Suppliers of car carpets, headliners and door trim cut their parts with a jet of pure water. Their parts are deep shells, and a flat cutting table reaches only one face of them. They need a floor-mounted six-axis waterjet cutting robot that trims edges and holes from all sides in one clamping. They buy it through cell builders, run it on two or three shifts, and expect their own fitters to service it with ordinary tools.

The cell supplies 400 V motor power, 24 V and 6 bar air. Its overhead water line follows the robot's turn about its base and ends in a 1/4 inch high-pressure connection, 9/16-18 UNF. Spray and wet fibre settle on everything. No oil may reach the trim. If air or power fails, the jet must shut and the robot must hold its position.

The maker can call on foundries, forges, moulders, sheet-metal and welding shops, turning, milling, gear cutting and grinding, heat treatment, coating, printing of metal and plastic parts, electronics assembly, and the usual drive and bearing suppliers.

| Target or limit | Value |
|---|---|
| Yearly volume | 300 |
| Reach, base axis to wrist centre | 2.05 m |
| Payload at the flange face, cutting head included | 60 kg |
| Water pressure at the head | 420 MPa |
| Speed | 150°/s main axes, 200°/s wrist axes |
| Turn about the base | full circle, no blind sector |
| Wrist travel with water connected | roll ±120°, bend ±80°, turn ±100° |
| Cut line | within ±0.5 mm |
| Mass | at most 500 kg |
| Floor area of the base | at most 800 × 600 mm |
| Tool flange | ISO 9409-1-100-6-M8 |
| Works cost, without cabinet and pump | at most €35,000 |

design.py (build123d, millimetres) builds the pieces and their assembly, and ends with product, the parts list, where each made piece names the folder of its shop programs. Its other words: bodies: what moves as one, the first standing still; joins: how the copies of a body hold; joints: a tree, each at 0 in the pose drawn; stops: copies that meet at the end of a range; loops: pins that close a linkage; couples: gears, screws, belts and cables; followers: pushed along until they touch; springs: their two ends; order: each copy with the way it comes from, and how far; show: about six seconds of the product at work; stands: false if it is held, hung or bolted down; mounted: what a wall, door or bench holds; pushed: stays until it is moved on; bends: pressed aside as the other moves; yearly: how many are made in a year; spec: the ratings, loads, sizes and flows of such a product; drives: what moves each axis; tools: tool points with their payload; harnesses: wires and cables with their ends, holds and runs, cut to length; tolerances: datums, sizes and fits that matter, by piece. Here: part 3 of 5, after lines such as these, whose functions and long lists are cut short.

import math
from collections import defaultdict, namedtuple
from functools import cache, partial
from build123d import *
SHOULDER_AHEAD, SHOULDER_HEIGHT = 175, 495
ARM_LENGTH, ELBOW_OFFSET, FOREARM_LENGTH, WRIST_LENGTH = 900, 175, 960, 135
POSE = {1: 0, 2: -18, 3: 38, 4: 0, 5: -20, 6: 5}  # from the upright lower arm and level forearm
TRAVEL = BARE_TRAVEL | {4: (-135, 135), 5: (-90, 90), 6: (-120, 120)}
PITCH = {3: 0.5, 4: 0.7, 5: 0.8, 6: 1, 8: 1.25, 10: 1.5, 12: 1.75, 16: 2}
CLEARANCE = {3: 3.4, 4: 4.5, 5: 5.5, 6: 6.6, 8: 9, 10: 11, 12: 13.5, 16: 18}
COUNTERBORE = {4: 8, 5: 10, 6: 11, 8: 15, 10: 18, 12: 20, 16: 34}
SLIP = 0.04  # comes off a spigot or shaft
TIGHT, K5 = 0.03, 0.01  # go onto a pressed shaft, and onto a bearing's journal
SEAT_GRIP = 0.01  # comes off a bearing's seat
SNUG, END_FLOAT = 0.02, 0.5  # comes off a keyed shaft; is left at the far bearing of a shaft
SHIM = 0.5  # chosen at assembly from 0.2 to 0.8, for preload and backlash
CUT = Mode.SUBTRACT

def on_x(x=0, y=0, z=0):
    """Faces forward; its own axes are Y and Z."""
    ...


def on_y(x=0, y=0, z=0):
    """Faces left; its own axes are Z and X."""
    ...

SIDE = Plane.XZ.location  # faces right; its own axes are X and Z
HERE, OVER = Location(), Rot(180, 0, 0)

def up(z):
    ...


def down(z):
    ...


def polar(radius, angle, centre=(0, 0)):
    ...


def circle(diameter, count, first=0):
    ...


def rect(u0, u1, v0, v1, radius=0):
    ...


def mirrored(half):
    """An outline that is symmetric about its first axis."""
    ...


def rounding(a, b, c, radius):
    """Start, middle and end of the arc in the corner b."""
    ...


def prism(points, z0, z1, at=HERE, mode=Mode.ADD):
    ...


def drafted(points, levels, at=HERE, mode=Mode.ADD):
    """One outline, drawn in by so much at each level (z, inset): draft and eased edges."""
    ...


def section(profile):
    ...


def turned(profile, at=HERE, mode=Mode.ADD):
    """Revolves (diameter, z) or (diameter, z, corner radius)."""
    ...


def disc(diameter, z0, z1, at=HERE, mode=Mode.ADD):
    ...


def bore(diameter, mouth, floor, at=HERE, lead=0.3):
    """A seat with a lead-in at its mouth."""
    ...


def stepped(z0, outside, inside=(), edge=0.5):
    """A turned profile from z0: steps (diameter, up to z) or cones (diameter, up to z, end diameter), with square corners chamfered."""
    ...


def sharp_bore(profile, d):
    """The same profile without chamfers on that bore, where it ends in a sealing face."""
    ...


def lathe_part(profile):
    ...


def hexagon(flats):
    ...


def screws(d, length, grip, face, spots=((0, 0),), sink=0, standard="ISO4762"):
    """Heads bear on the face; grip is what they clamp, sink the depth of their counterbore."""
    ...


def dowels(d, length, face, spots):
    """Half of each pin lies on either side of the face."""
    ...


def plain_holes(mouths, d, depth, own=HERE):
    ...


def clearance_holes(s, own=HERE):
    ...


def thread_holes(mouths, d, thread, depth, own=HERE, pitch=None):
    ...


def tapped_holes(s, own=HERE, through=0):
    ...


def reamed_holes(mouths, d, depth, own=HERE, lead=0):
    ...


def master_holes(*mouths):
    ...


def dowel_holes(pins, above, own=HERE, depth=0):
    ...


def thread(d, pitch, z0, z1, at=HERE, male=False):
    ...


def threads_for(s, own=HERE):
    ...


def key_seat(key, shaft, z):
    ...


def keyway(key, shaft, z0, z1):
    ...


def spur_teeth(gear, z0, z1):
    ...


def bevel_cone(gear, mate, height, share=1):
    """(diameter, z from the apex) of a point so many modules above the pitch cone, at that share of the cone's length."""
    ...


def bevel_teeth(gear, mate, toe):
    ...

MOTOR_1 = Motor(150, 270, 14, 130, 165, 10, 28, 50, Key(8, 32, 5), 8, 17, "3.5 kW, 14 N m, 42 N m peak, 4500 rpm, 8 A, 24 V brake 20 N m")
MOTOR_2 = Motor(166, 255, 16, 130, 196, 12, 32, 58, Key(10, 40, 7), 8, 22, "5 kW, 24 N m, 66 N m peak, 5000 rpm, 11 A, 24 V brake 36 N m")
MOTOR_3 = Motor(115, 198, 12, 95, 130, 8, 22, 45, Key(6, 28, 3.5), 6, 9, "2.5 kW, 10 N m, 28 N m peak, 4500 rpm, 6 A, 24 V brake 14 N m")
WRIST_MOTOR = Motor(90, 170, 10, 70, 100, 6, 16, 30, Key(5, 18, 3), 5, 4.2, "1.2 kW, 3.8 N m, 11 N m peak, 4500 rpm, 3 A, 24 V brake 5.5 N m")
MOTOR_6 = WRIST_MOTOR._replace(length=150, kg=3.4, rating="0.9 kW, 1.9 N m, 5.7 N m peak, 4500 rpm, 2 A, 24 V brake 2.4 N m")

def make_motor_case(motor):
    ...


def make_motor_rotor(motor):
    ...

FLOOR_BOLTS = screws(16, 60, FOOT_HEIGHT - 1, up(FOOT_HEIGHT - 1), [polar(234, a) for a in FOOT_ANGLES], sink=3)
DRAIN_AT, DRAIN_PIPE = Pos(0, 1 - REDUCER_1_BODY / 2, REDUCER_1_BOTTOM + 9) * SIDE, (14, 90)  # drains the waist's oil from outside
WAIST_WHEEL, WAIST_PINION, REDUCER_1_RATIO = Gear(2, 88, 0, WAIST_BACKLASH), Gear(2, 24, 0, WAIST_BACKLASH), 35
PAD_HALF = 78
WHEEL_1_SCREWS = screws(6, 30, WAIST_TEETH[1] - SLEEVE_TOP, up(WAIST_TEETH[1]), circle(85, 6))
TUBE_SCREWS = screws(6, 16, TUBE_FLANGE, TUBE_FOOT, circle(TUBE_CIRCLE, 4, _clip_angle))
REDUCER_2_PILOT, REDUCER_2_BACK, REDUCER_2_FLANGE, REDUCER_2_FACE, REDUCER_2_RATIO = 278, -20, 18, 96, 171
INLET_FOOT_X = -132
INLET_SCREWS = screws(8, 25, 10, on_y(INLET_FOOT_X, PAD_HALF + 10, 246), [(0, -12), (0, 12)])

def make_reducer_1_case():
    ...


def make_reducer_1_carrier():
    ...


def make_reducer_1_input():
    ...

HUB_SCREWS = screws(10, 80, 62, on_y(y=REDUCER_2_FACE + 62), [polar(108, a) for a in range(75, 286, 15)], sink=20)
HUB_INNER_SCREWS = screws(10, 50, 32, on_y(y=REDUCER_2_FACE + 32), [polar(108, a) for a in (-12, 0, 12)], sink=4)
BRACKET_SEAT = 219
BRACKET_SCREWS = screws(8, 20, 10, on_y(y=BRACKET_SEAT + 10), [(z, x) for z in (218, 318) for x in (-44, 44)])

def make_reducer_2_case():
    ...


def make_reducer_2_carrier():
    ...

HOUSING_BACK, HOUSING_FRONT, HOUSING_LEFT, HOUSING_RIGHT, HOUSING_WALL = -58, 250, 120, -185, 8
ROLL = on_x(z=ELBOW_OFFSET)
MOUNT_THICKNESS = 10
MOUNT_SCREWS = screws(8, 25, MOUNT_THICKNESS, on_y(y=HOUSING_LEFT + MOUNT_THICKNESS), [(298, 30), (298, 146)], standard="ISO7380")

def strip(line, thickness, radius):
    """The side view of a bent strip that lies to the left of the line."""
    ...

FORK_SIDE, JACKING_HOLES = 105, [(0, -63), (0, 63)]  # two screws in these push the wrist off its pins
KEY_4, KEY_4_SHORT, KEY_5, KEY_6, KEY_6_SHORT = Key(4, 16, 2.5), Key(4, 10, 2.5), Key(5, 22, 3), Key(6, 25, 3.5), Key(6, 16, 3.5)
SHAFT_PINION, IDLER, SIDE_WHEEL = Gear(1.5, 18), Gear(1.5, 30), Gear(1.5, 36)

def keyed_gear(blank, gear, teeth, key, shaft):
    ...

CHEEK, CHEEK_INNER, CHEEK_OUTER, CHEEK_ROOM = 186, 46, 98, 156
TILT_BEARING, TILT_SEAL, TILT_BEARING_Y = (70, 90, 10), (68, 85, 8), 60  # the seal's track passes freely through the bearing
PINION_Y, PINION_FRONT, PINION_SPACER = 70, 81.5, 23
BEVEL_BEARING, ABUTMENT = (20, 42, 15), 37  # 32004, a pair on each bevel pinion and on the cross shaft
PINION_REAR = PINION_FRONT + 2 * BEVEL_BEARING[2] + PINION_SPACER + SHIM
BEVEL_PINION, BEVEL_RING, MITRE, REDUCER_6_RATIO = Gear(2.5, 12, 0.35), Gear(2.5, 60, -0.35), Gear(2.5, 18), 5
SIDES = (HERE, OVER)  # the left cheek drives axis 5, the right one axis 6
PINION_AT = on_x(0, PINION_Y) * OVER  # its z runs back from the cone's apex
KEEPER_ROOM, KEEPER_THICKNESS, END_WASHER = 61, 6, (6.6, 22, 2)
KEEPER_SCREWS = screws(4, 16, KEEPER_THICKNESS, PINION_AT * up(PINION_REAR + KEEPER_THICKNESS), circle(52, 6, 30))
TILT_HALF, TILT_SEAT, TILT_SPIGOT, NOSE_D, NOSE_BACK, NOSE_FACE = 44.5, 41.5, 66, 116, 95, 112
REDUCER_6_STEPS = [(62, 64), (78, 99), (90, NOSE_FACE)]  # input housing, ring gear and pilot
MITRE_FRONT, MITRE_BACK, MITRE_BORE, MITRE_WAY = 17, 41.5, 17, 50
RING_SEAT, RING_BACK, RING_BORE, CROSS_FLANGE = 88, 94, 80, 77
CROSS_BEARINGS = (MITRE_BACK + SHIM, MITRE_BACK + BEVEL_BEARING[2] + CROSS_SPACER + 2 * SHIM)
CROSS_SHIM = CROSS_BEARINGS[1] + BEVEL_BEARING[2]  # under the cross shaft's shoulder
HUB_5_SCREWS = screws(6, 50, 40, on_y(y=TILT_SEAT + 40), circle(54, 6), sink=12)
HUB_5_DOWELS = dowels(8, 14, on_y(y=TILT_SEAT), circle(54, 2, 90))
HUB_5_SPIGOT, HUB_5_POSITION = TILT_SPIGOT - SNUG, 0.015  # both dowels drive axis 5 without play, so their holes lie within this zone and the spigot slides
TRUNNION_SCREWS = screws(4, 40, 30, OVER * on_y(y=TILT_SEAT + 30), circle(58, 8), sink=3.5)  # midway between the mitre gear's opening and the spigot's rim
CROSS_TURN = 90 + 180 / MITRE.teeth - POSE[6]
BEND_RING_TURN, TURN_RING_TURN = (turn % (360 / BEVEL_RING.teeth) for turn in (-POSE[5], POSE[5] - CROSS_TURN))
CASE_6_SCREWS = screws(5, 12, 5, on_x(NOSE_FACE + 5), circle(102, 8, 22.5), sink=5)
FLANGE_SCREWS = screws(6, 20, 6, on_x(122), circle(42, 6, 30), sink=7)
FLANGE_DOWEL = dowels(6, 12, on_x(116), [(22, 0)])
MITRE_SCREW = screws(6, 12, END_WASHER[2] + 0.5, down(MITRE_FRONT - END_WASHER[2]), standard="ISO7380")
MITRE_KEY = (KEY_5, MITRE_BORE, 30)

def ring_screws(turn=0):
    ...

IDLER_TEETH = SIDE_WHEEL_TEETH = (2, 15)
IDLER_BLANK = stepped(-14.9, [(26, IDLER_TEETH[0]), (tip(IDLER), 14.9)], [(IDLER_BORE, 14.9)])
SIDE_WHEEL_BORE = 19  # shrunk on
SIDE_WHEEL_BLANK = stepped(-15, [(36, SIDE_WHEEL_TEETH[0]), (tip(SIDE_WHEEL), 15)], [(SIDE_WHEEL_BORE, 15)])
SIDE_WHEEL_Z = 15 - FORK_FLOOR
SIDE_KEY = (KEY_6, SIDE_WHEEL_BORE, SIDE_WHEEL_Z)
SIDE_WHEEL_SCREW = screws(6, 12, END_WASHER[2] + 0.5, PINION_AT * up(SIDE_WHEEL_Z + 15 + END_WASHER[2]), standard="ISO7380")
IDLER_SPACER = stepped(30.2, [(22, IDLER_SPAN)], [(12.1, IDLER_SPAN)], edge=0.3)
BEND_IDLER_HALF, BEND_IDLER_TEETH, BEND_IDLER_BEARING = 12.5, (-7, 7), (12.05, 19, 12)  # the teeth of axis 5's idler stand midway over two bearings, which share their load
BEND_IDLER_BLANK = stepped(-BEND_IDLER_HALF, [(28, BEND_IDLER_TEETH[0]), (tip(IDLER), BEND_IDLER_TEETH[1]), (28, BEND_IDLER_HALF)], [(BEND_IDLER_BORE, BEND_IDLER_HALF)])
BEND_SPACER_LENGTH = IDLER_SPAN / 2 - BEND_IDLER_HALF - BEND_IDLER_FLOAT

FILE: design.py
BEND_IDLER_SPACER = stepped(0, [(22, BEND_SPACER_LENGTH)], [(12.1, BEND_SPACER_LENGTH)], edge=0.3)
SPACER = stepped(0, [(27, PINION_SPACER)], [(BEVEL_BEARING[0] + 0.1, PINION_SPACER)], edge=0.3)
KEEPER = stepped(PINION_REAR, [(KEEPER_ROOM - 1, PINION_REAR + KEEPER_THICKNESS)], [(ABUTMENT, PINION_REAR + KEEPER_THICKNESS)], edge=0.3)


def make_idler():
    with BuildPart() as idler:
        turned(IDLER_BLANK)
        spur_teeth(IDLER, *IDLER_TEETH)
    return idler.part


def make_bend_idler():
    with BuildPart() as idler:
        turned(BEND_IDLER_BLANK)
        spur_teeth(IDLER, *BEND_IDLER_TEETH)
    return idler.part


def make_side_wheel():
    return keyed_gear(SIDE_WHEEL_BLANK, SIDE_WHEEL, SIDE_WHEEL_TEETH, *SIDE_KEY[:2])


def make_bearing_spacer():
    return lathe_part(SPACER)


def make_bearing_keeper():
    with BuildPart() as keeper:
        turned(KEEPER)
        clearance_holes(KEEPER_SCREWS, PINION_AT)
    return keeper.part


def make_idler_spacer():
    return lathe_part(IDLER_SPACER)


def make_bend_idler_spacer():
    return lathe_part(BEND_IDLER_SPACER)


def bevel_rim(gear, mate, toe):
    """Heel and toe of the teeth, from under the root at the heel to under the root at the toe."""
    return [bevel_cone(gear, mate, -1.5), bevel_cone(gear, mate, 1), bevel_cone(gear, mate, 1, toe), bevel_cone(gear, mate, -1.5, toe)]


# The bevel gears come as lapped sets from a gear maker; a shim sets each to the mounting distance marked on it.
# In turn: the tilt hub's shim sets the ring of axis 5, the trunnion's the preload of the 71814 pair, and that under the cross shaft's shoulder the ring of axis 6.
def make_bevel_pinion():
    rim, end = bevel_rim(BEVEL_PINION, BEVEL_RING, 0.78), SIDE_WHEEL_Z + 14.5
    seat, journal, shoulder = SIDE_WHEEL_BORE + TIGHT, BEVEL_BEARING[0] + K5, SIDE_WHEEL_Z - 15.5
    with BuildPart() as pinion:
        turned([(0, end), (seat - 1, end), (seat, end - 0.5), (seat, shoulder), (journal, shoulder), (journal, PINION_FRONT - SHIM), (26, PINION_FRONT - SHIM), *rim, (0, rim[-1][1])])
        bevel_teeth(BEVEL_PINION, BEVEL_RING, 0.78)
        key_seat(KEY_6._replace(width=KEY_6.width - TIGHT), *SIDE_KEY[1:])
        tapped_holes(SIDE_WHEEL_SCREW, PINION_AT)
    return pinion.part


def make_bevel_ring():
    rim, seat, back = bevel_rim(BEVEL_RING, BEVEL_PINION, 0.78), RING_SEAT - PINION_Y, RING_BACK - PINION_Y
    with BuildPart() as ring:
        turned([(RING_BORE, back), (146, back), *rim, (112, seat), (RING_BORE + 1, seat), (RING_BORE, seat + 0.5)])
        bevel_teeth(BEVEL_RING, BEVEL_PINION, 0.78)
        clearance_holes(ring_screws(), up(PINION_Y))
    return ring.part


def make_mitre_gear():
    rim = bevel_rim(MITRE, MITRE, 0.68)
    with BuildPart() as gear:
        turned([(MITRE_BORE, MITRE_BACK - 0.5), (MITRE_BORE + 1, MITRE_BACK), (32, MITRE_BACK), (32, rim[0][1]), *rim, (24, MITRE_FRONT), (MITRE_BORE, MITRE_FRONT)])
        bevel_teeth(MITRE, MITRE, 0.68)
        keyway(*MITRE_KEY[:2], MITRE_FRONT, MITRE_BACK)
    return gear.part


TILT_OUTLINE = mirrored([(NOSE_BACK + 3, 34), (56, 62, 50), (-66, 68, 62)])
TILT_ROOM = mirrored([(38, 50, 14), (-57, 59, 52)])
TILT_ROOM_HALF, TILT_FLOORS = 32, [34] + [x - 1 for _, x in REDUCER_6_STEPS[:2]]
TILT_OPENINGS = (38, MITRE_WAY)


def tilt_skin(stock=0):
    with BuildPart() as skin:
        drafted(TILT_OUTLINE, [(-TILT_HALF - stock, 6 + stock), (5 - TILT_HALF, 1), (0, 0), (TILT_HALF - 5, 1), (TILT_HALF + stock, 6 + stock)], SIDE)
        turned([(0, 50), (86, 50), (88, NOSE_BACK), (NOSE_D, NOSE_BACK + 1.5, 3), (NOSE_D, NOSE_FACE), (0, NOSE_FACE)], on_x())
    return skin.part


def tilt_room():
    with BuildPart() as room:
        drafted(TILT_ROOM, [(-TILT_ROOM_HALF, 4), (4 - TILT_ROOM_HALF, 0), (TILT_ROOM_HALF - 4, 0), (TILT_ROOM_HALF, 4)], SIDE)
    return room.part

def make_tilt_housing():
    with BuildPart() as housing:
        add(tilt_skin())
        add(tilt_room(), mode=CUT)
        for (d, _), floor in zip(REDUCER_6_STEPS, TILT_FLOORS[:2]):
            disc(d + 1, floor, NOSE_FACE, on_x(), CUT)
        bore(REDUCER_6_STEPS[2][0], NOSE_FACE, TILT_FLOORS[2], on_x())
        for side, opening in zip(SIDES, TILT_OPENINGS):
            bore(TILT_SPIGOT, TILT_HALF, TILT_SEAT, side * on_y())
            disc(opening, 0, TILT_HALF, side * on_y(), CUT)
        tapped_holes(HUB_5_SCREWS, through=10)
        tapped_holes(TRUNNION_SCREWS, through=10)
        tapped_holes(CASE_6_SCREWS)
        master_holes(Pos(0, 35, 64), Pos(NOSE_FACE - 7, 0, NOSE_D / 2))
        dowel_holes(HUB_5_DOWELS, False, depth=11)
    return housing.part


RING_FLANGE_STEPS = [(108, RING_SEAT), (RING_BORE - SLIP, RING_BACK - 1)]
TILT_TRACK = (CHEEK_INNER + 1, TILT_BEARING_Y - 1)  # plunge-ground and hard-chromed, behind a lead-in for the lips
HUB_JOURNAL, TRUNNION_JOURNAL = ([(d, TILT_HALF), (d, TILT_TRACK[0], TILT_SEAL[0]), (TILT_SEAL[0], TILT_TRACK[1]), (TILT_BEARING[0] + K5, 70 + SHIM)] for d in (HUB_5_SPIGOT, TILT_SPIGOT + K5))
TILT_HUB = stepped(TILT_SEAT, [*HUB_JOURNAL, (76, 77), *RING_FLANGE_STEPS], [(30, RING_BACK - 1)])
TRUNNION = stepped(TILT_SEAT, [*TRUNNION_JOURNAL, (76, 75)],
                   [(BEVEL_BEARING[1] - SEAT_GRIP, CROSS_BEARINGS[0] + BEVEL_BEARING[2]), (ABUTMENT, CROSS_BEARINGS[1]), (BEVEL_BEARING[1] - SEAT_GRIP, 75)])
CROSS_SHAFT = stepped(MITRE_FRONT + 0.5, [(MITRE_BORE - SNUG, CROSS_BEARINGS[0] + 0.5), (BEVEL_BEARING[0] + K5, CROSS_SHIM + SHIM), (27, CROSS_FLANGE), *RING_FLANGE_STEPS])
# ISO 9409-1-100-6-M8
FLANGE_D, FLANGE_PILOT, FLANGE_CIRCLE = 125, 63, 100
TOOL_FLANGE = stepped(NOSE_FACE, [(70, 123), (FLANGE_D, WRIST_LENGTH)], [(60 + SLIP, 116), (0, WRIST_LENGTH - 6), (FLANGE_PILOT, WRIST_LENGTH)])
TOOL_SCREWS = screws(8, 25, 14, on_x(WRIST_LENGTH + 14), circle(FLANGE_CIRCLE, 6))
TOOL_DOWEL = dowels(8, 20, on_x(WRIST_LENGTH), [(0, -FLANGE_CIRCLE / 2)])


def make_tilt_hub():
    with BuildPart() as hub:
        turned(TILT_HUB)
        clearance_holes(HUB_5_SCREWS, on_y())
        dowel_holes(HUB_5_DOWELS, True, on_y())
        tapped_holes(ring_screws(BEND_RING_TURN), through=11)
    return hub.part


def make_trunnion():
    with BuildPart() as trunnion:
        turned(TRUNNION)
        clearance_holes(TRUNNION_SCREWS, OVER * on_y())
    return trunnion.part


def make_cross_shaft():
    with BuildPart() as shaft:
        turned(CROSS_SHAFT)
        key_seat(*MITRE_KEY)
        tapped_holes(MITRE_SCREW)
        tapped_holes(ring_screws(TURN_RING_TURN), through=11)
        top = RING_BACK - 1 - TILT_SEAT - TRUNNION_SCREWS.grip  # the trunnion's screws go in through these holes
        plain_holes([seat * up(top) for seat in TRUNNION_SCREWS.seats], COUNTERBORE[TRUNNION_SCREWS.d], RING_BACK - CROSS_FLANGE, OVER * on_y() * Rot(0, 0, CROSS_TURN))
    return shaft.part


def make_reducer_6_case():
    *body, (pilot, _) = REDUCER_6_STEPS
    with BuildPart() as case:
        turned(stepped(44, [*body, (pilot - SLIP, NOSE_FACE), (NOSE_D, NOSE_FACE + 10)], [(25, 50), (40, 60), (25, 66), (68, 100), (76, 108), (60.1, NOSE_FACE - 1), (72, NOSE_FACE + 10)]))
        clearance_holes(CASE_6_SCREWS, on_x())
    return case.part


def make_reducer_6_carrier():
    with BuildPart() as carrier:
        turned(stepped(67, [(67.9, 100.05), (75.9, 107.95), (60, 116)], [(20, 96), (0, 116)]))
        tapped_holes(FLANGE_SCREWS, on_x())
        dowel_holes(FLANGE_DOWEL, False, on_x())
    return carrier.part


def make_reducer_6_input():
    with BuildPart() as shaft:
        turned(stepped(MITRE_FRONT + 0.5, [(MITRE_BORE - SNUG, MITRE_BACK + SHIM), (25 - SLIP, 50.05), (39.9, 59.95), (19, 95)]))
        key_seat(KEY_5._replace(width=KEY_5.width - TIGHT), *MITRE_KEY[1:])
        tapped_holes(MITRE_SCREW)
    return shaft.part


def make_tool_flange():
    with BuildPart() as flange:
        turned(TOOL_FLANGE)
        clearance_holes(FLANGE_SCREWS, on_x())
        dowel_holes(FLANGE_DOWEL, True, on_x())
        tapped_holes(TOOL_SCREWS, on_x(), through=12)
        dowel_holes(TOOL_DOWEL, False, on_x(), 13)
        master_holes(on_y(0, FLANGE_D / 2, WRIST_LENGTH - 6))
    return flange.part


# ================================================================== brackets and spools of the water line
Plate = namedtuple("Plate", "at thickness outline cutouts")
PLATE_STOCK, SPOOL_DISC_D, SPOOL_DISC_T, SPOOL_CIRCLE = 10, 204, 8, 108
OUTER_LEG_Y, BRIDGE_TOP, LEG_HALF = 325, 352, 54
INNER_LEG = Plate(on_y(y=BRACKET_SEAT), PLATE_STOCK, mirrored([(300, 25, 25), (203, 25, 3), (203, LEG_HALF, 3), (BRIDGE_TOP - PLATE_STOCK, LEG_HALF)]), [])
OUTER_LEG = Plate(on_y(y=OUTER_LEG_Y), PLATE_STOCK, mirrored([(-44, 60, 14), (70, 60, 30), (100, LEG_HALF, 30), (BRIDGE_TOP - PLATE_STOCK, LEG_HALF)]), [])
BRIDGE = Plate(up(BRIDGE_TOP - PLATE_STOCK), PLATE_STOCK, rect(-LEG_HALF, LEG_HALF, BRACKET_SEAT, OUTER_LEG_Y + PLATE_STOCK), [])
END_PLATE_Y, CROSS_PLATE_X, MOUNT_FACE, ROOF = 327, 140, HOUSING_LEFT + MOUNT_THICKNESS, 276
MOUNT_PLATE = Plate(on_y(y=HOUSING_LEFT), MOUNT_THICKNESS, [(324, 10, 3), (324, 172, 3), (274, 172, 3), (274, 160, 3), (166, 160, 3), (166, 128, 3), (276, 128, 4), (276, 10, 3)], [])
CROSS_PLATE = Plate(on_x(CROSS_PLATE_X), PLATE_STOCK, [(MOUNT_FACE, ROOF), (MOUNT_FACE, 168), (138, 168, 4), (138, 120, 3), (END_PLATE_Y, 120), (END_PLATE_Y, ROOF)], [rect(142, 312, 238, 256, 5)])
ROOF_PLATE = Plate(up(ROOF), PLATE_STOCK, [(136, MOUNT_FACE), (168, MOUNT_FACE), (160, END_PLATE_Y), (114, END_PLATE_Y), (114, 240, 10), (136, 210, 10)], [])  # cut back for the arm
END_PLATE = Plate(on_y(y=END_PLATE_Y), PLATE_STOCK, [(290, -40, 3), (290, 162, 3), (110, 152, 30), (-44, 100, 14), (-44, -62, 14), (0, -62, 30), (100, -20, 30)], [])
SHOULDER_SPOOL, ELBOW_SPOOL = on_y(y=OUTER_LEG_Y + PLATE_STOCK), on_y(y=END_PLATE_Y + PLATE_STOCK + 4)
DRUM_TUBE = (120, 96)
SHOULDER_DRUM, ELBOW_DRUM = (stepped(0, [(DRUM_TUBE[0], length)], [(DRUM_TUBE[1], length)]) for length in (107, 80))
SPOOL_DISC = Plate(HERE, SPOOL_DISC_T, rect(-SPOOL_DISC_D / 2, SPOOL_DISC_D / 2, -SPOOL_DISC_D / 2, SPOOL_DISC_D / 2, SPOOL_DISC_D / 2), [])
BACK_DISC = Plate(ELBOW_SPOOL * up(-4), 4, rect(-84, 84, -84, 84, 84), [])
CLAMP_HALF, CLAMP_SIZE = 13, (38, 14)
CLAMP_GROOVE, CLAMP_OPENING, LINER = 10, 8.8, 1.6  # two halves close on each other and squeeze the tube through its sheath, or through a liner in each groove
GROOVE_AT = on_y(z=CLAMP_HALF + (CLAMP_GROOVE - CLAMP_OPENING) / 2)
RISER_X, RISER_Y = -24, OUTER_LEG_Y + PLATE_STOCK + CLAMP_HALF
LEG_CLAMPS = [Plane((RISER_X, RISER_Y - CLAMP_HALF, z), (1, 0, 0), (0, 1, 0)).location for z in (170, 298)]
ELBOW_COIL_R = 78
ELBOW_CLAMP = Plane((ELBOW_COIL_R, END_PLATE_Y + PLATE_STOCK, 158), (1, 0, 0), (0, 1, 0)).location
CROSSING = (CROSS_PLATE_X + PLATE_STOCK + CLAMP_HALF, 196)  # X and Z of the line across the elbow bracket
CROSS_CLAMP = Plane((CROSSING[0] - CLAMP_HALF, 172, CROSSING[1]), (0, 0, 1), (1, 0, 0)).location
AIR_VALVE_AT = on_x(CROSS_PLATE_X + PLATE_STOCK, 282, 150)
AIR_VALVE_INLET = Pos(0, -6, 32)
AIR_VALVE_SCREWS = screws(4, 30, 22, AIR_VALVE_AT * up(22), [(-14, 10), (14, 10)])


def drum_length(drum):
    return max(z for _, z in drum)


def disc_screws(spool, drum):
    return screws(6, 20, SPOOL_DISC_T, spool * up(drum_length(drum) + SPOOL_DISC_T), circle(SPOOL_CIRCLE, 3), standard="ISO7380")


def drum_screws(spool, grip):
    return screws(6, 25, grip, spool * down(-grip), circle(SPOOL_CIRCLE, 3))


def clamp_screws(at, spacer=0):
    return screws(5, 35 + spacer, 2 * CLAMP_HALF + spacer, at * up(2 * CLAMP_HALF), [(-12, 0), (12, 0)])


def cut_plate(plate, clear=(), tapped=(), plain=(), edge=0):
    with BuildPart() as part:
        prism(plate.outline, 0, plate.thickness)
        if edge:
            fillet(part.edges().filter_by(Plane.XY), edge)
        for cutout in plate.cutouts:
            prism(cutout, 0, plate.thickness, mode=CUT)
        for pattern in clear:
            clearance_holes(pattern, plate.at)
        for pattern in tapped:
            tapped_holes(pattern, plate.at, plate.thickness)
        for u, v, d in plain:
            disc(d, 0, plate.thickness, Pos(u, v), CUT)
    return part.part


def make_inner_leg():
    return cut_plate(INNER_LEG, [BRACKET_SCREWS])


def make_leg_bridge():
    return cut_plate(BRIDGE)


def make_outer_leg():
    return cut_plate(OUTER_LEG, [drum_screws(SHOULDER_SPOOL, PLATE_STOCK)], map(clamp_screws, LEG_CLAMPS))


def make_mount_plate():
    return cut_plate(MOUNT_PLATE, [MOUNT_SCREWS])


def make_cross_plate():
    return cut_plate(CROSS_PLATE, tapped=[AIR_VALVE_SCREWS, clamp_screws(CROSS_CLAMP)])


def make_roof_plate():
    return cut_plate(ROOF_PLATE)


def make_end_plate():
    return cut_plate(END_PLATE, [drum_screws(ELBOW_SPOOL, PLATE_STOCK + BACK_DISC.thickness)], [clamp_screws(ELBOW_CLAMP)])


def make_back_disc():
    return cut_plate(BACK_DISC, plain=[(*p, CLEARANCE[6]) for p in circle(SPOOL_CIRCLE, 3)])


def make_spool_disc():
    return cut_plate(SPOOL_DISC, [screws(6, 20, SPOOL_DISC_T, up(SPOOL_DISC_T), circle(SPOOL_CIRCLE, 3))])


def spool_drum(profile):
    with BuildPart() as drum:
        turned(profile)
        tapped_holes(disc_screws(HERE, profile))
        tapped_holes(drum_screws(HERE, PLATE_STOCK))
    return drum.part


def make_shoulder_drum():
    return spool_drum(SHOULDER_DRUM)


def make_elbow_drum():
    return spool_drum(ELBOW_DRUM)


def make_clamp_half():
    with BuildPart() as half:
        Box(*CLAMP_SIZE, CLAMP_HALF, align=(Align.CENTER, Align.CENTER, Align.MIN))
        disc(CLAMP_GROOVE, -10, 10, GROOVE_AT, CUT)
        plain_holes([seat * up(-CLAMP_HALF) for seat in clamp_screws(HERE).seats], CLEARANCE[5], CLAMP_HALF + 0.5)
    return half.part


def make_clamp_liner():
    reach = CLAMP_SIZE[1] / 2 + 1
    with BuildPart() as liner:
        disc(CLAMP_GROOVE, -reach, reach, GROOVE_AT)
        disc(CLAMP_GROOVE - 2 * LINER, -reach, reach, GROOVE_AT, CUT)
        prism(rect(-reach, reach, -reach, reach), CLAMP_HALF - 0.5, 2 * CLAMP_HALF, mode=CUT)
    return liner.part


# The inlet bracket dips under the swing of the lower arm, which a straight bar would cut short
INLET_SHEET, INLET_RADIUS, INLET_HALF, INLET_TOP_X, INLET_DIP = 10, 19, 22, 40, 318
INLET_LINE = [(PAD_HALF + INLET_SHEET, 230), (PAD_HALF + INLET_SHEET, INLET_DIP), (380, INLET_DIP), (380, 474), (480, 474)]
INLET_PLAN = [(INLET_FOOT_X, 60, 10), (INLET_FOOT_X, 250, 10), (-50, 338, 10), (-50, 412, 10), (INLET_TOP_X, 435, 19), (INLET_TOP_X, 500, 10)]  # middle line and mitre
INLET_BLOCK_AT = Pos(INLET_TOP_X, 462, INLET_LINE[-1][1] + INLET_SHEET)
INLET_CLAMP = INLET_BLOCK_AT * Pos(0, -36)
INLET_BLOCK_SCREWS = screws(5, 35, 28, INLET_BLOCK_AT * up(28), [(-14, 0), (14, 0)])


def make_inlet_bracket():
    with BuildPart() as bracket:
        prism(strip(INLET_LINE, INLET_SHEET, INLET_RADIUS), -180, 100, on_x())
        prism([(x - INLET_HALF, y + mitre) for x, y, mitre in INLET_PLAN] + [(x + INLET_HALF, y - mitre) for x, y, mitre in INLET_PLAN[::-1]], 200, 520, mode=Mode.INTERSECT)
        clearance_holes(INLET_SCREWS)
        for pattern in (INLET_BLOCK_SCREWS, clamp_screws(INLET_CLAMP)):
            tapped_holes(pattern, through=INLET_SHEET)
    return bracket.part


# ================================================================== cutting head, on the flange
# The tube's ends are threaded left-hand: tightening the right-hand gland draws the collar against it, and so loads the cone. The collar centres the tube in the gland.
TUBE, TUBE_WALL, TUBE_PITCH, TUBE_THREAD, TUBE_BEND = 6, 2, 0.75, 14.5, 22
TUBE_BORE = TUBE - 2 * TUBE_WALL
SHEATH, SHEATH_BORE, SHEATH_BACK = 9.5, 6.35, 28  # polyurethane hose covers the two open coils and the head's tube
# The 1/4 inch high-pressure connection F250C: a 59 degree cone bears with its tip in a 60 degree seat, under a 9/16-18 UNF gland.
CONE_TIP, CONE_ANGLE, SEAT_ANGLE, SEAT_DEPTH, PORT_BORE = 3.2, 59, 60, 1.5, 2.4
TUBE_CONE, SEAT_APEX = ((d / 2) / math.tan(math.radians(angle / 2)) for d, angle in ((TUBE - CONE_TIP, CONE_ANGLE), (CONE_TIP, SEAT_ANGLE)))
CONE_SEAT = [(0, -SEAT_APEX), (CONE_TIP * (1 + SEAT_DEPTH / SEAT_APEX), SEAT_DEPTH), (0, SEAT_DEPTH)]
COLLAR_D, COLLAR_LENGTH, COLLAR_BACK = 9.6, 10.2, 13.5
COLLAR = stepped(0, [(COLLAR_D, COLLAR_LENGTH)], [(TUBE, COLLAR_LENGTH)], edge=0.3)
GLAND_THREAD, PORT_DEPTH = (14.29, 1.411), 14
HEAD_THREAD, CAP_THREAD, AIR_THREAD = (16, 1.5), (76, 1.5), (9.73, 0.907)  # the last is G1/8
ROD_Y, ADAPTER_FACE, ROD_END, UPRIGHT = 24, WRIST_LENGTH + 14, 360, 16
HEAD_AT = Pos(424, ROD_Y, 0)
INLET_Z, BODY_BOTTOM, BODY_TOP, CLAMP_BOTTOM, NOZZLE_END, CAP_TOP, NEEDLE_STROKE = -3, -29, 27, -58, -204, 141, 0.65
GUIDE_SHOULDER, GUIDE_SPUR = [(20, 60, 5), (18, 78, 4), (0, 82, 5)], [(-48, 74, 5), (-102, 110, 4), (-109, 101, 4), (-56, 56, 8)]
GUIDE = Plate(on_x(WRIST_LENGTH), 6, [(62, 24, 62), (40, 52, 30), *GUIDE_SHOULDER, (-4, 106, 20), (-42, 196, 4), (-72, 186, 4), (-38, 116, 20), *GUIDE_SPUR, (-62, 26, 62), (-62, -26, 62),
                                     (-24, -66, 14), (-30, -192, 4), (0, -194, 4), (8, -66, 10), (26, -62, 30), (62, -26, 62)], [[(-36, 76, 4), (-10, 76, 4), (-22, 116, 4)]])
CAGE_R, CAGE_END_R, CAGE_EXIT, CAGE_STRAIGHT, GUIDE_SPACER = 175, 140, 114, 20, 55
CHORD, CHORD_BENDS, CHORD_LEADS = 92, (21, 27), (26, 18)  # a coil takes one 6 m length; a coupling in a chord of the last turn joins it to the head's tube
CAGE_BACK, CAGE_GAP, GUIDE_EDGE = -84, 103, 2  # the last turn is drawn out wide, and the guide's rounded arms stand in that gap
CAGE_FRONT = WRIST_LENGTH + GUIDE.thickness + GUIDE_SPACER + CLAMP_HALF
GUIDE_CLAMP = on_x(CAGE_FRONT - CLAMP_HALF) * Rot(0, 0, CAGE_EXIT - POSE[6]) * Pos(CAGE_R, -CAGE_STRAIGHT / 2)
ADAPTER = stepped(WRIST_LENGTH - 5, [(FLANGE_PILOT - SLIP, WRIST_LENGTH + GUIDE.thickness), (FLANGE_D, ADAPTER_FACE)])
ROD_D, ROD_SPIGOT, ROD_SEAT = 18, 12, 16
ROD = stepped(ADAPTER_FACE - 10, [(ROD_SPIGOT - SLIP, ADAPTER_FACE), (ROD_D, ROD_END), (ROD_SEAT + TIGHT, ROD_END + UPRIGHT + 10)], edge=0.4)
ROD_PIN = dowels(6, 40, on_y(ROD_END + UPRIGHT / 2, ROD_Y), [(0, 0)])  # through clamp and rod
HEAD_CLAMP_PLAN = rect(ROD_END - HEAD_AT.position.X, 28, -20, 20, 4)
HEAD_CLAMP_TOP, HEAD_CLAMP_SLIT = 22, 2
PINCH_SCREW = screws(6, 35, 20, on_y(18, 20, (BODY_BOTTOM + CLAMP_BOTTOM) / 2))
# Water lifts the open needle with 1320 N; the springs shut it with 1890 N and hold 2100 N at full stroke; 6 bar of air lift 2330 N.
# The inside of the head
SPRING_DISCS, SPRING_FOOT, SPRING_STACK = 22, 62, 48.6
SPRING_TOP, NEEDLE_HEAD, BODY_FLATS, TUBE_FLATS, TUBE_FLATS_SPAN = SPRING_FOOT + SPRING_STACK, 4, 24, 14, (-72, -60)
SEAT_TOP, VALVE_NECK, NOZZLE_BORE, NEEDLE_D, STEM, PISTON_FLOOR = -7, 25, 3.2, 2, 8, 48
# Seat and orifice seal on raised, ground lands of 10 mm2: 35 N m on tube and cap give 12 kN, which leaves twice the water's pressure on them.
LAND_D, LAND_HEIGHT = 4.8, 0.5
VALVE_BODY = sharp_bore(stepped(BODY_BOTTOM, [(28, -15), (VALVE_NECK - SLIP, BODY_TOP)],
                                [(16, -18), (16.6, -15), (10, SEAT_TOP), (NOZZLE_BORE, 1), (6, 9), (14.4, 13), (16.6, 16), (16, BODY_TOP)], edge=0.3), NOZZLE_BORE)
INLET_RING_PLAN, INLET_RING_SPAN, INLET_TIP = [(17, 17, 17), (-17, 17, 17), (-17, -25, 2), (17, -25, 2)], (-15, 9), 11
HEAD_PORT = Pos(0, -INLET_TIP, INLET_Z) * SIDE
VALVE_SEAT = stepped(-15.5, [(LAND_D, -15.5 + LAND_HEIGHT), (10 - SLIP, SEAT_TOP - LAND_HEIGHT), (LAND_D, SEAT_TOP)], [(3, SEAT_TOP - 3), (1, SEAT_TOP - 0.5), (1, SEAT_TOP, NEEDLE_D)], edge=0)
NEEDLE = [(0, SEAT_TOP - 0.7), (0.6, SEAT_TOP - 0.7), (NEEDLE_D, SEAT_TOP), (NEEDLE_D, 14), (NEEDLE_HEAD + TIGHT / 2, 16), (NEEDLE_HEAD + TIGHT / 2, 25.4), (NEEDLE_HEAD - 0.3, 26), (0, 26)]
SUPPORT_RING = stepped(5, [(6 - SLIP, 9)], [(2.05, 9)], edge=0)
SUPPORT_DISC = stepped(9, [(14.3, 13)], [(2.2, 13)], edge=0)
NOZZLE_TUBE = sharp_bore(stepped(NOZZLE_END, [(16 - SLIP, NOZZLE_END + 16), (13.8, NOZZLE_END + 19), (16, -33), (13.8, -30), (16, -15.5)], [(NOZZLE_BORE, -15.5)], edge=0.8), NOZZLE_BORE)
NOZZLE_CAP = stepped(NOZZLE_END - 11, [(16, NOZZLE_END - 8, 21), (21, NOZZLE_END + 15)], [(3, NOZZLE_END - 7), (10, NOZZLE_END - 3), (16.6, NOZZLE_END), (16, NOZZLE_END + 15)], edge=0.3)
CAP_FLATS = 19
AIR_CYLINDER = stepped(13, [(16, BODY_TOP - 3), (13.8, BODY_TOP), (30, BODY_TOP + 4), (30, 43, 50), (78, 47, 86), (86, 78)], [(STEM, PISTON_FLOOR), (24, 52), (72, 66), (76.6, 69), (76, 78)])
SPRING_CAP = stepped(68, [(76, 75), (73.8, 78), (86, 80), (86, 101, 50), (50, CAP_TOP - 2), (50, CAP_TOP, 46)], [(32, SPRING_TOP), (13, 125), (13, 126, AIR_THREAD[0]), (AIR_THREAD[0], CAP_TOP)])
PISTON = stepped(18, [(7.94, 34), (5.6, 36), (7.94, 48.7), (16, 53), (71.9, 56), (68, 59.4), (71.9, SPRING_FOOT), (16, SPRING_TOP - NEEDLE_STROKE), (12.94, 117), (10.6, 119), (12.94, 124)],
                 [(NEEDLE_HEAD, 26), (0, 50.1), (0, 52.5, 8), (8, 124)], edge=0.3)


def spanner_flats(across, z0, z1):
    for side in (-1, 1):
        prism(rect(side * across / 2, side * across, -across, across), z0, z1, mode=CUT)


def make_coil_guide():
    return cut_plate(GUIDE, tapped=[clamp_screws(GUIDE_CLAMP, GUIDE_SPACER)], edge=GUIDE_EDGE,
                     plain=[(0, 0, FLANGE_PILOT + 0.5), (0, -FLANGE_CIRCLE / 2, 8.5)] + [(*p, CLEARANCE[8]) for p in circle(FLANGE_CIRCLE, 6)])


def make_tool_adapter():
    with BuildPart() as adapter:
        turned(ADAPTER)
        clearance_holes(TOOL_SCREWS._replace(grip=10), on_x())
        reamed_holes([seat * up(14) for seat in TOOL_DOWEL.seats], 8, 11, on_x())
        reamed_holes([Pos(ROD_Y, 0, ADAPTER_FACE)], ROD_SPIGOT, 11)
    return adapter.part


def make_standoff_rod():
    with BuildPart() as rod:
        turned(ROD)
        reamed_holes([ROD_PIN.seats[0] * up(ROD_D / 2)], ROD_PIN.d, ROD_D + 1, on_x(0, ROD_Y))
    return rod.part


def make_head_clamp():
    back = HEAD_CLAMP_PLAN[0][0]
    with BuildPart() as clamp:
        prism(HEAD_CLAMP_PLAN, CLAMP_BOTTOM, HEAD_CLAMP_TOP)
        prism(rect(back + UPRIGHT, 40, -30, 30), BODY_BOTTOM, HEAD_CLAMP_TOP, mode=CUT)
        bore(ROD_SEAT, back, back + UPRIGHT, on_x())
        reamed_holes([ROD_PIN.seats[0] * up(ROD_PIN.length / 2)], ROD_PIN.d, ROD_PIN.length + 2, HEAD_AT)
        reamed_holes([down(CLAMP_BOTTOM)], 16, 31)
        clearance_holes(PINCH_SCREW._replace(grip=18.6))
        tapped_holes(PINCH_SCREW, through=20)
        prism(rect(0, 40, -HEAD_CLAMP_SLIT / 2, HEAD_CLAMP_SLIT / 2), CLAMP_BOTTOM, BODY_BOTTOM, mode=CUT)
    return clamp.part


def make_valve_body():
    with BuildPart() as body:
        turned(VALVE_BODY)
        turned(CONE_SEAT, HEAD_PORT, CUT)
        plain_holes([HEAD_PORT * up(SEAT_DEPTH)], 2, 12)
        plain_holes([on_y(0, 14, -16.5)], 1.5, 6)  # weep hole of the seat
        spanner_flats(BODY_FLATS, BODY_BOTTOM, -19)
    return body.part


def make_inlet_ring():
    with BuildPart() as ring:
        prism(INLET_RING_PLAN, *INLET_RING_SPAN)
        disc(VALVE_NECK, *INLET_RING_SPAN, mode=CUT)
        thread_holes([HEAD_PORT * up(PORT_DEPTH)], GLAND_THREAD[0], 19, 22, pitch=GLAND_THREAD[1])
    return ring.part


def make_valve_seat():
    return lathe_part(VALVE_SEAT)


def make_needle():
    return lathe_part(NEEDLE)


def make_support_ring():
    return lathe_part(SUPPORT_RING)


def make_support_disc():
    return lathe_part(SUPPORT_DISC)


def make_nozzle_tube():
    with BuildPart() as tube:
        turned(NOZZLE_TUBE)
        spanner_flats(TUBE_FLATS, *TUBE_FLATS_SPAN)
    return tube.part


def make_nozzle_cap():
    with BuildPart() as cap:
        turned(NOZZLE_CAP)
        spanner_flats(CAP_FLATS, NOZZLE_END - 12, NOZZLE_END + 2)
        plain_holes([on_x(-CAP_FLATS / 2, 0, NOZZLE_END - 1.5) * OVER], 1.5, 3)  # weep hole
    return cap.part


def make_orifice():
    return lathe_part(stepped(NOZZLE_END - 7, [(10 - SLIP, NOZZLE_END - LAND_HEIGHT), (LAND_D, NOZZLE_END)], [(1.5, NOZZLE_END - 1), (0.3, NOZZLE_END)], edge=0))


def make_air_cylinder():
    with BuildPart() as cylinder:
        turned(AIR_CYLINDER)
        plain_holes([down(13)], STEM + 1, BODY_TOP - 9)  # a leak of the needle seal runs up here and out of the weep hole
        plain_holes([on_x(-15, 0, BODY_TOP + 2) * OVER], 1.5, 12)
    return cylinder.part


def make_spring_cap():
    with BuildPart() as cap:
        turned(SPRING_CAP)
        plain_holes([on_x(-25, 0, 106) * OVER], 2, 10)  # vent
    return cap.part


def make_piston():
    with BuildPart() as piston:
        turned(PISTON)
        plain_holes([on_x(8, 0, 51.7)], 2, 17)  # air passes down the stem and under the piston
    return piston.part


def make_spring_stack():
    rise, sheet = SPRING_STACK / SPRING_DISCS, 1.75
    with BuildPart() as stack:
        for k in range(SPRING_DISCS):
            low, high = (16.3, 31.5) if k % 2 else (31.5, 16.3)
            land, z = math.copysign(1, high - low), k * rise
            turned([(low, z), (low + land, z), (high, z + rise - sheet), (high, z + rise), (high - land, z + rise), (low, z + sheet)])
    return stack.part


def make_air_elbow():
    with BuildPart() as elbow:
        turned(stepped(-6, [(AIR_THREAD[0], 0), (11, 26)]))
        prism(hexagon(13), 0, 6)
        disc(13, -20, 0, on_x(z=20))
        disc(4, -6, 21, mode=CUT)
        turned([(0, -20), (6, -20), (6, -6), (4, -6), (4, 1), (0, 1)], on_x(z=20), CUT)
    return elbow.part


def make_air_valve():
    with BuildPart() as valve:
        prism(rect(-22, 22, -18, 18, 2), 0, 22)
        prism(rect(22, 42, -14, 14, 4), 1, 30)
        disc(13, -30, 0, on_x(0, -6, 11))
        disc(13, -12, 0, AIR_VALVE_INLET)
        disc(6, -30, -16, on_x(0, -6, 11), CUT)
        clearance_holes(AIR_VALVE_SCREWS, AIR_VALVE_AT)
    return valve.part


# ================================================================== pressure fittings and coils; a port's z runs out from the tube's tip
PORT = [(0, -4), (PORT_BORE, -4), (PORT_BORE, SEAT_APEX * (PORT_BORE / CONE_TIP - 1)), CONE_SEAT[1], (GLAND_THREAD[0], SEAT_DEPTH), (GLAND_THREAD[0], PORT_DEPTH), (0, PORT_DEPTH)]
COUPLING_PORTS = (down(-3), up(3))
INLET_PORTS = [on_y(z=CLAMP_HALF) * port for port in COUPLING_PORTS]


def make_coupling():
    with BuildPart() as coupling:
        prism(hexagon(20), -3 - PORT_DEPTH, 3 + PORT_DEPTH)
        for port in COUPLING_PORTS:
            turned(PORT, port, CUT)
    return coupling.part


def make_inlet_block():
    with BuildPart() as block:
        prism(rect(-20, 20, -3 - PORT_DEPTH, 3 + PORT_DEPTH, 2), 0, INLET_BLOCK_SCREWS.grip)
        for port in INLET_PORTS:
            turned(PORT, port, CUT)
        clearance_holes(INLET_BLOCK_SCREWS, INLET_BLOCK_AT)
    return block.part


def make_gland():
    with BuildPart() as gland:
        turned(stepped(5, [(GLAND_THREAD[0], 17)]))
        prism(hexagon(16), 16, 24)
        turned([(0, 5), (9.7, 5), (9.7, COLLAR_BACK), (6.5, COLLAR_BACK), (6.5, 24), (0, 24)], mode=CUT)
    return gland.part


def make_collar():
    return lathe_part(COLLAR)


BASE = up(FLOOR_BOLTS.length - FLOOR_BOLTS.grip - 3) * Rot(0, 0, -90)  # heights count from the tips of the anchor screws
FRAME = BASE * Rot(0, 0, POSE[1])
ARM = FRAME * Pos(SHOULDER_AHEAD, 0, SHOULDER_HEIGHT) * Rot(0, POSE[2], 0)
HOUSING = ARM * up(ARM_LENGTH) * Rot(0, POSE[3], 0)
FOREARM = HOUSING * Pos(FOREARM_LENGTH, 0, ELBOW_OFFSET) * Rot(POSE[4], 0, 0)
TILT = FOREARM * Rot(0, POSE[5], 0)
TOOL = TILT * Rot(POSE[6], 0, 0)

Coil = namedtuple("Coil", "at radius start sweep z0 z1 lead_in lead_out")
CHORD_AT = on_x() * Rot(0, 0, CAGE_EXIT) * Pos(CAGE_R, -CHORD_LEADS[0]) * Rot(0, 0, -CHORD_BENDS[0])
# Each coil is clamped between its turns and its fittings, so that no cone or thread carries its spring moment.
COUPLINGS = [ARM * Pos(RISER_X, RISER_Y, 220) * Rot(0, 0, 30), HOUSING * on_y(CROSSING[0], 212, CROSSING[1]) * OVER,
             FOREARM * on_x(-157, -FORK_SIDE - CLAMP_HALF), TILT * CHORD_AT * Pos(0, -CHORD / 2, CAGE_FRONT) * SIDE]


def lead(port, link, length):
    """The tube's tip and a point straight out from it, in the link's frame."""
    return [tuple((link.inverse() * port * up(z)).position) for z in (0, length)]


SHOULDER_COIL_R, COIL_EXIT = 88, 40
COIL_PRESET = {axis: POSE[axis] - round(sum(TRAVEL[axis]) / 2) for axis in (2, 3)}  # wound so much further than they sit, the spools' coils are relaxed at mid-travel
_exit_z, _exit_x = polar(SHOULDER_COIL_R, COIL_EXIT)
_outside = END_PLATE_Y + PLATE_STOCK + CLAMP_HALF
SHOULDER_COIL = [*lead(FRAME * INLET_BLOCK_AT * INLET_PORTS[0], ARM, 72),
                 Coil(on_y(), SHOULDER_COIL_R, -140, COIL_EXIT + 140 - 9 * 360, 430, RISER_Y, 40, (_exit_x - RISER_X) * SHOULDER_COIL_R / _exit_z),
                 lead(COUPLINGS[0] * COUPLING_PORTS[0], ARM, 0)[0]]
ELBOW_COIL = [*lead(COUPLINGS[0] * COUPLING_PORTS[1], HOUSING, 290), tuple((HOUSING.inverse() * ARM * Pos(30, 408, 640)).position),
              Coil(on_y(), ELBOW_COIL_R, 56, 34 - 10 * 360, 416, _outside, 60, CROSSING[1]), (CROSSING[0], _outside, CROSSING[1]),
              lead(COUPLINGS[1] * COUPLING_PORTS[0], HOUSING, 0)[0]]
FOREARM_COIL = [*lead(COUPLINGS[1] * COUPLING_PORTS[1], HOUSING, 66), Coil(ROLL * Pos(0, -14), 180, 70, 3 * 360 + 250, 345, 390, 60, 0),
                Coil(ROLL * Pos(*polar(30, -40, (0, -14))), 150, -40, 195, 390, 420, 0, 34),
                *lead(COUPLINGS[2] * COUPLING_PORTS[0], HOUSING, 267)[::-1]]
WRIST_COIL = [*lead(COUPLINGS[2] * COUPLING_PORTS[1], TILT, 98), Coil(on_x(), CAGE_R, 120, CAGE_EXIT - 120 - 4 * 360, CAGE_BACK, CAGE_GAP, 60, 0),
              Coil(on_x(), CAGE_R, CAGE_EXIT, -360, CAGE_GAP, CAGE_FRONT, 0, CHORD_LEADS[0]), lead(COUPLINGS[3] * COUPLING_PORTS[0], TILT, 0)[0]]
HEAD_TUBE = [lead(COUPLINGS[3] * COUPLING_PORTS[1], TILT, 0)[0],
             Coil(CHORD_AT * Pos(0, -CHORD) * Rot(0, 0, -CHORD_BENDS[1]) * Pos(-CAGE_END_R, -CHORD_LEADS[1]), CAGE_END_R, 0, sum(CHORD_BENDS) - 100 - CAGE_EXIT, CAGE_FRONT, 250, CHORD_LEADS[1], 34),
             (372, -52, -100), *lead(TOOL * HEAD_AT * HEAD_PORT, TILT, 50)[::-1]]


def coil_point(coil, share):
    return (coil.at * Pos(*polar(coil.radius, coil.start + share * coil.sweep), coil.z0 + share * (coil.z1 - coil.z0))).position


def coil_heading(coil, share):
    return (coil.at * Pos(*polar(1, coil.start + share * coil.sweep + math.copysign(90, coil.sweep)))).position - coil.at.position


def tube_course(route):
    """The straights (two points), bends (three points) and coils of a tube."""
    stations = []
    for item in route:
        if isinstance(item, Coil):
            stations += [coil_point(item, 0) - coil_heading(item, 0) * item.lead_in] * bool(item.lead_in) + [item]
            stations += [coil_point(item, 1) + coil_heading(item, 1) * item.lead_out] * bool(item.lead_out)
        else:
            stations.append(Vector(item))
    place = lambda station, share: coil_point(station, share) if isinstance(station, Coil) else station
    course, at = [], stations[0]
    for before, this, after in zip(stations, stations[1:], stations[2:]):
        piece = this if isinstance(this, Coil) else rounding(place(before, 1), this, place(after, 0), TUBE_BEND)
        start, end = (place(this, 0), place(this, 1)) if piece is this else (piece[0], piece[2])
        course += [[at, start]] * ((start - at).length > 0.01) + [piece]
        at = end
    return course + [[at, stations[-1]]]


def flowing_arcs(points, headings):
    """Two tangent arcs from each point to the next."""
    arcs = []
    for a, b, u, v in zip(points, points[1:], headings, headings[1:]):
        along, bend = (b - a).dot(u + v), 2 * (1 - u.dot(v))
        leg = (math.sqrt(along ** 2 + bend * (b - a).dot(b - a)) - along) / bend
        middle = (a + u * leg + b - v * leg) / 2
        arcs += [first := Edge.make_tangent_arc(a, u, middle), Edge.make_tangent_arc(middle, first % 1, b)]
    return arcs


def pipe(edges, outside, inside, cone, cone_tip):
    """A tube along straights and arcs, with a cone at each end."""
    first = ring = Plane(edges[0] @ 0, z_dir=edges[0] % 0).location * up(cone)
    walls = []
    for edge in edges:
        circles = [ring * Edge.make_circle(d / 2) for d in (outside, inside)]
        if edge.geom_type == GeomType.LINE:
            run = edge % 0 * (edge.length - cone * (edge is edges[0] or edge is edges[-1]))
            walls, ring = walls + [Face.extrude(c, run) for c in circles], Pos(run) * ring
        else:
            centre, angle = edge.arc_center, math.degrees(edge.length / edge.radius)
            normal = (edge @ 0 - centre).cross(edge % 0).normalized()
            walls += [Face.revolve(c, angle, Axis(centre, normal)) for c in circles]
            ring = Location(centre, normal, angle) * Pos(-centre) * ring
    end = Solid.revolve(section([(inside, -cone), (cone_tip, -cone), (outside, 0), (inside, 0)]), 360, Axis.Z)
    add(Solid(Shell(walls + [at * face for at in (first, ring * OVER) for face in end.faces().sort_by(Axis.Z)[:-1]])))

def tube_edges(route):
    edges = []
    for piece in tube_course(route):
        if isinstance(piece, Coil):
            count = round(abs(piece.sweep) / 90)
            shares = [k / count for k in (0.05, *range(1, count), count - 0.05)]
            rising = [(coil_point(piece, s + 1e-5) - coil_point(piece, s - 1e-5)).normalized() for s in shares]
            edges += flowing_arcs([coil_point(piece, s) for s in (0, *shares, 1)], [coil_heading(piece, 0), *rising, coil_heading(piece, 1)])
        else:
            edges.append(Edge.make_line(*piece) if len(piece) == 2 else Edge.make_three_point_arc(*piece))
    return edges


def pressure_tube(route):
    with BuildPart() as tube:
        pipe(tube_edges(route), TUBE, TUBE_BORE, TUBE_CONE, CONE_TIP)
    return tube.part


def make_sheath(route):
    first, *turns, final = tube_edges(route)
    with BuildPart() as sheath:
        pipe([Edge.make_line(first @ 0 + first % 0 * SHEATH_BACK, first @ 1), *turns, Edge.make_line(final @ 0, final @ 1 - final % 1 * SHEATH_BACK)], SHEATH, SHEATH_BORE, 0.3, SHEATH - 0.6)
    return sheath.part


def make_shoulder_coil():
    return pressure_tube(SHOULDER_COIL)


def make_elbow_coil():
    return pressure_tube(ELBOW_COIL)


def make_forearm_coil():
    return pressure_tube(FOREARM_COIL)


def make_wrist_coil():
    return pressure_tube(WRIST_COIL)


def make_head_tube():
    return pressure_tube(HEAD_TUBE)


AIR_ELBOW_AT = HEAD_AT * up(CAP_TOP)
AIR_HOSE_ENDS = (HOUSING * AIR_VALVE_AT * on_x(-16, -6, 11) * OVER, TOOL * AIR_ELBOW_AT * on_x(-6, 0, 20) * OVER)
SPIRAL_RADII = (21, 28)  # it opens toward the head
# the spiral's middle line in the housing's frame, and the turns so far
SPIRAL = [((196, 226, 132), 0), ((215, 175, 135), 1), ((268, 152, 190), 2), ((318, 105, 262), 3), ((418, 72, 298), 5), ((550, 68, 290), 9), ((693, 66, 288), 13), ((850, 56, 294), 16),
          ((985, 36, 326), 19), ((1048, 36, 348), 20), ((1108, 37, 373), 21), ((1185, 38, 401), 22), ((1258, 40, 430), 23)]


def make_air_hose():
    turns = SPIRAL[-1][1]
    middle = Edge.make_spline([Vector(p) for p, _ in SPIRAL], parameters=[n / turns for _, n in SPIRAL]).geom_adaptor()
    points = []
    for k in range(8 * turns + 1):
        share = k / (8 * turns)
        centre, along = Vector(middle.Value(share)), Vector(middle.DN(share, 1)).normalized()
        across = along.cross(Vector(0, 0, 1)).normalized()
        u, v = polar(SPIRAL_RADII[0] + share ** 4 * (SPIRAL_RADII[1] - SPIRAL_RADII[0]), 45 * k)
        points.append(centre + across * u + along.cross(across) * v)
    start, end = ([Vector(p) for p in lead(port, HOUSING, 16)] for port in AIR_HOSE_ENDS)
    headings = [(b - a).normalized() for a, b in (start, *zip(points[1::2], points[3::2]), end[::-1])]
    with BuildPart() as hose:
        pipe([Edge.make_line(*start), *flowing_arcs([start[1], *points[2:-1:2], end[1]], headings), Edge.make_line(*end[::-1])], 6, 4, 0.3, 5.4)
    return hose.part


# ================================================================== pieces
PIECES, MAKERS = {}, {}
ORANGE, IRON, CAST_ALLOY, GEAR_STEEL = "#e8400c paint", "ductile iron", "aluminium A356", "case-hardening steel 16MnCr5"
ALLOY, SHEET_ALLOY, STAINLESS, TOUGH_STEEL = "aluminium 6061-T6", "aluminium 5052-H32", "stainless steel 316", "alloy steel 42CrMo4"
HARD_STAINLESS = "stainless steel 420"


def made(material, finish, *names, **more):
    for name in names:
        folder = name.lower().replace(" ", "_")
        PIECES[name], MAKERS[name] = {"folder": folder, "material": material, "finish": finish, **more}, globals()["make_" + folder]


def bought(name, title, maker, *sizes, **more):
    if name not in PIECES:
        PIECES[name], MAKERS[name] = {"bought": title, **more}, partial(maker, *sizes)
    return name


def tube_threads(route):
    course = tube_course(route)
    return [thread(TUBE, TUBE_PITCH, TUBE_CONE, TUBE_THREAD, Plane(end, z_dir=inward - end).location, True) for end, inward in (course[0], course[-1][::-1])]


made(IRON, ORANGE, "Base", "Waist ring", "Frame", "Lower arm", "Forearm tube", "Tilt housing")
made(CAST_ALLOY, ORANGE, "Base lid", "Elbow housing", "Nose cone", "Rear cover", "Wrist fork")
made(ALLOY, ORANGE, "Motor adapter", "Side cover", "Wrist cover")
made(GEAR_STEEL, "ground steel", "Waist wheel", "Waist pinion", "Roll wheel", "Counter wheel", "Bend wheel", "Turn wheel", "Turn pinion", "Short pinion", "Long pinion",
     "Countershaft", "Idler", "Side wheel")
made(TOUGH_STEEL, "steel", "Bend shaft", "Turn shaft", "Cross shaft")
made(TOUGH_STEEL, "chrome", "Tilt hub", "Trunnion")
made(TOUGH_STEEL, "nickel", "Tool flange")
made("steel C45", "steel", "Bearing spacer", "Bearing keeper", "Pinion steady", "Cable tube")
made("steel C45", "zinc steel", "Stop pin")
made("stainless steel 304", "stainless steel", "Connector plate", "Cable bracket", "Inlet bracket", "Standoff rod")
made("stainless steel 304", "dark grey stainless steel", "Coil guide", "Tool adapter")
made("rubber NBR", "black rubber", "Shoulder damper", "Elbow damper", "Arm pad")
made("rubber NBR", "black rubber", "Lid gasket", "Plate gasket", "Rear gasket")
made(SHEET_ALLOY, "aluminium", "Inner leg", "Leg bridge", "Outer leg", "Mount plate", "Cross plate", "Roof plate", "End plate", "Back disc", "Spool disc", "Button guard")
made(ALLOY, "aluminium", "Shoulder drum", "Elbow drum", "Clamp half", "Head clamp")
made("FR4", "green plastic", "Measuring board", "Brake board")
made(HARD_STAINLESS, "stainless steel", "Valve seat", "Needle", "Support disc", "Seal track")
made("acetal (POM)", "white plastic", "Glide disc")
made("phosphor bronze", "bronze", "Support ring", "Idler spacer")
made("aluminium 7075-T6", "dark grey anodised aluminium", "Piston")
made(STAINLESS, "stainless steel", "Inlet ring", threads=[thread(*GLAND_THREAD, SEAT_DEPTH, PORT_DEPTH, HEAD_PORT)])
made(HARD_STAINLESS, "stainless steel", "Valve body", threads=[thread(*HEAD_THREAD, BODY_BOTTOM, -18), thread(*HEAD_THREAD, BODY_TOP, 16)])
made(HARD_STAINLESS, "stainless steel", "Nozzle tube", threads=[thread(*HEAD_THREAD, NOZZLE_END, NOZZLE_END + 16, male=True), thread(*HEAD_THREAD, -15.5, -30, male=True)])
made(HARD_STAINLESS, "stainless steel", "Nozzle cap", threads=[thread(*HEAD_THREAD, NOZZLE_END + 15, NOZZLE_END)])
made("aluminium 7075-T6", "#8c1018 anodised aluminium", "Air cylinder", threads=[thread(*HEAD_THREAD, 13, BODY_TOP - 3, male=True), thread(*CAP_THREAD, 78, 69)])
made("aluminium 7075-T6", "#8c1018 anodised aluminium", "Spring cap", threads=[thread(*CAP_THREAD, 68, 75, male=True), thread(*AIR_THREAD, CAP_TOP, CAP_TOP - 15)])
made(STAINLESS, "stainless steel", "Collar", threads=[thread(TUBE, TUBE_PITCH, 0, COLLAR_LENGTH)])
# The coils' 316 is cold-drawn, autofrettaged pressure tube
for _name, _route in (("Shoulder coil", SHOULDER_COIL), ("Elbow coil", ELBOW_COIL), ("Forearm coil", FOREARM_COIL), ("Wrist coil", WRIST_COIL), ("Head tube", HEAD_TUBE)):
    made(STAINLESS, "stainless steel", _name, threads=tube_threads(_route))
made(GEAR_STEEL, "ground steel", "Bend idler")
made("phosphor bronze", "bronze", "Bend idler spacer")

for _name, _motor in (("Waist motor", MOTOR_1), ("Shoulder motor", MOTOR_2), ("Elbow motor", MOTOR_3), ("Wrist motor", WRIST_MOTOR), ("Turn motor", MOTOR_6)):
    _title = f"AC servo motor 400 V with brake and resolver, flange {_motor.side}, {_motor.rating}"
    bought(_name, _title, make_motor_case, _motor, finish=ORANGE, material="aluminium", grams=700 * _motor.kg)
    bought(_name + " rotor", _title, make_motor_rotor, _motor, finish="steel", material="steel", grams=300 * _motor.kg,
           threads=[thread(_motor.end_screw, PITCH[_motor.end_screw], _motor.reach, _motor.reach - 3 * _motor.end_screw)])
_title = f"hollow cycloidal reducer 200C with main bearings and seal, {REDUCER_1_RATIO} to 1, 1960 N m, 4900 N m peak"
bought("Waist reducer case", _title, make_reducer_1_case, material="steel", finish="steel", grams=10000, threads=[thread(10, 1, 0, -8, DRAIN_AT)])
bought("Waist reducer carrier", _title, make_reducer_1_carrier, material="steel", finish=ORANGE, grams=31000, threads=threads_for(TUBE_SCREWS))
bought("Waist reducer input", _title, make_reducer_1_input, material="steel", finish="ground steel", grams=1200, threads=threads_for(WHEEL_1_SCREWS))
_title = f"cycloidal reducer 320E with main bearings and seal, {REDUCER_2_RATIO} to 1, 3136 N m, 7840 N m peak"
bought("Shoulder reducer case", _title, make_reducer_2_case, material="steel", finish=ORANGE, grams=11500)
bought("Shoulder reducer carrier", _title, make_reducer_2_carrier, material="steel", finish="blackened steel", grams=32000,
       threads=threads_for(HUB_SCREWS, on_y()) + threads_for(HUB_INNER_SCREWS, on_y()))
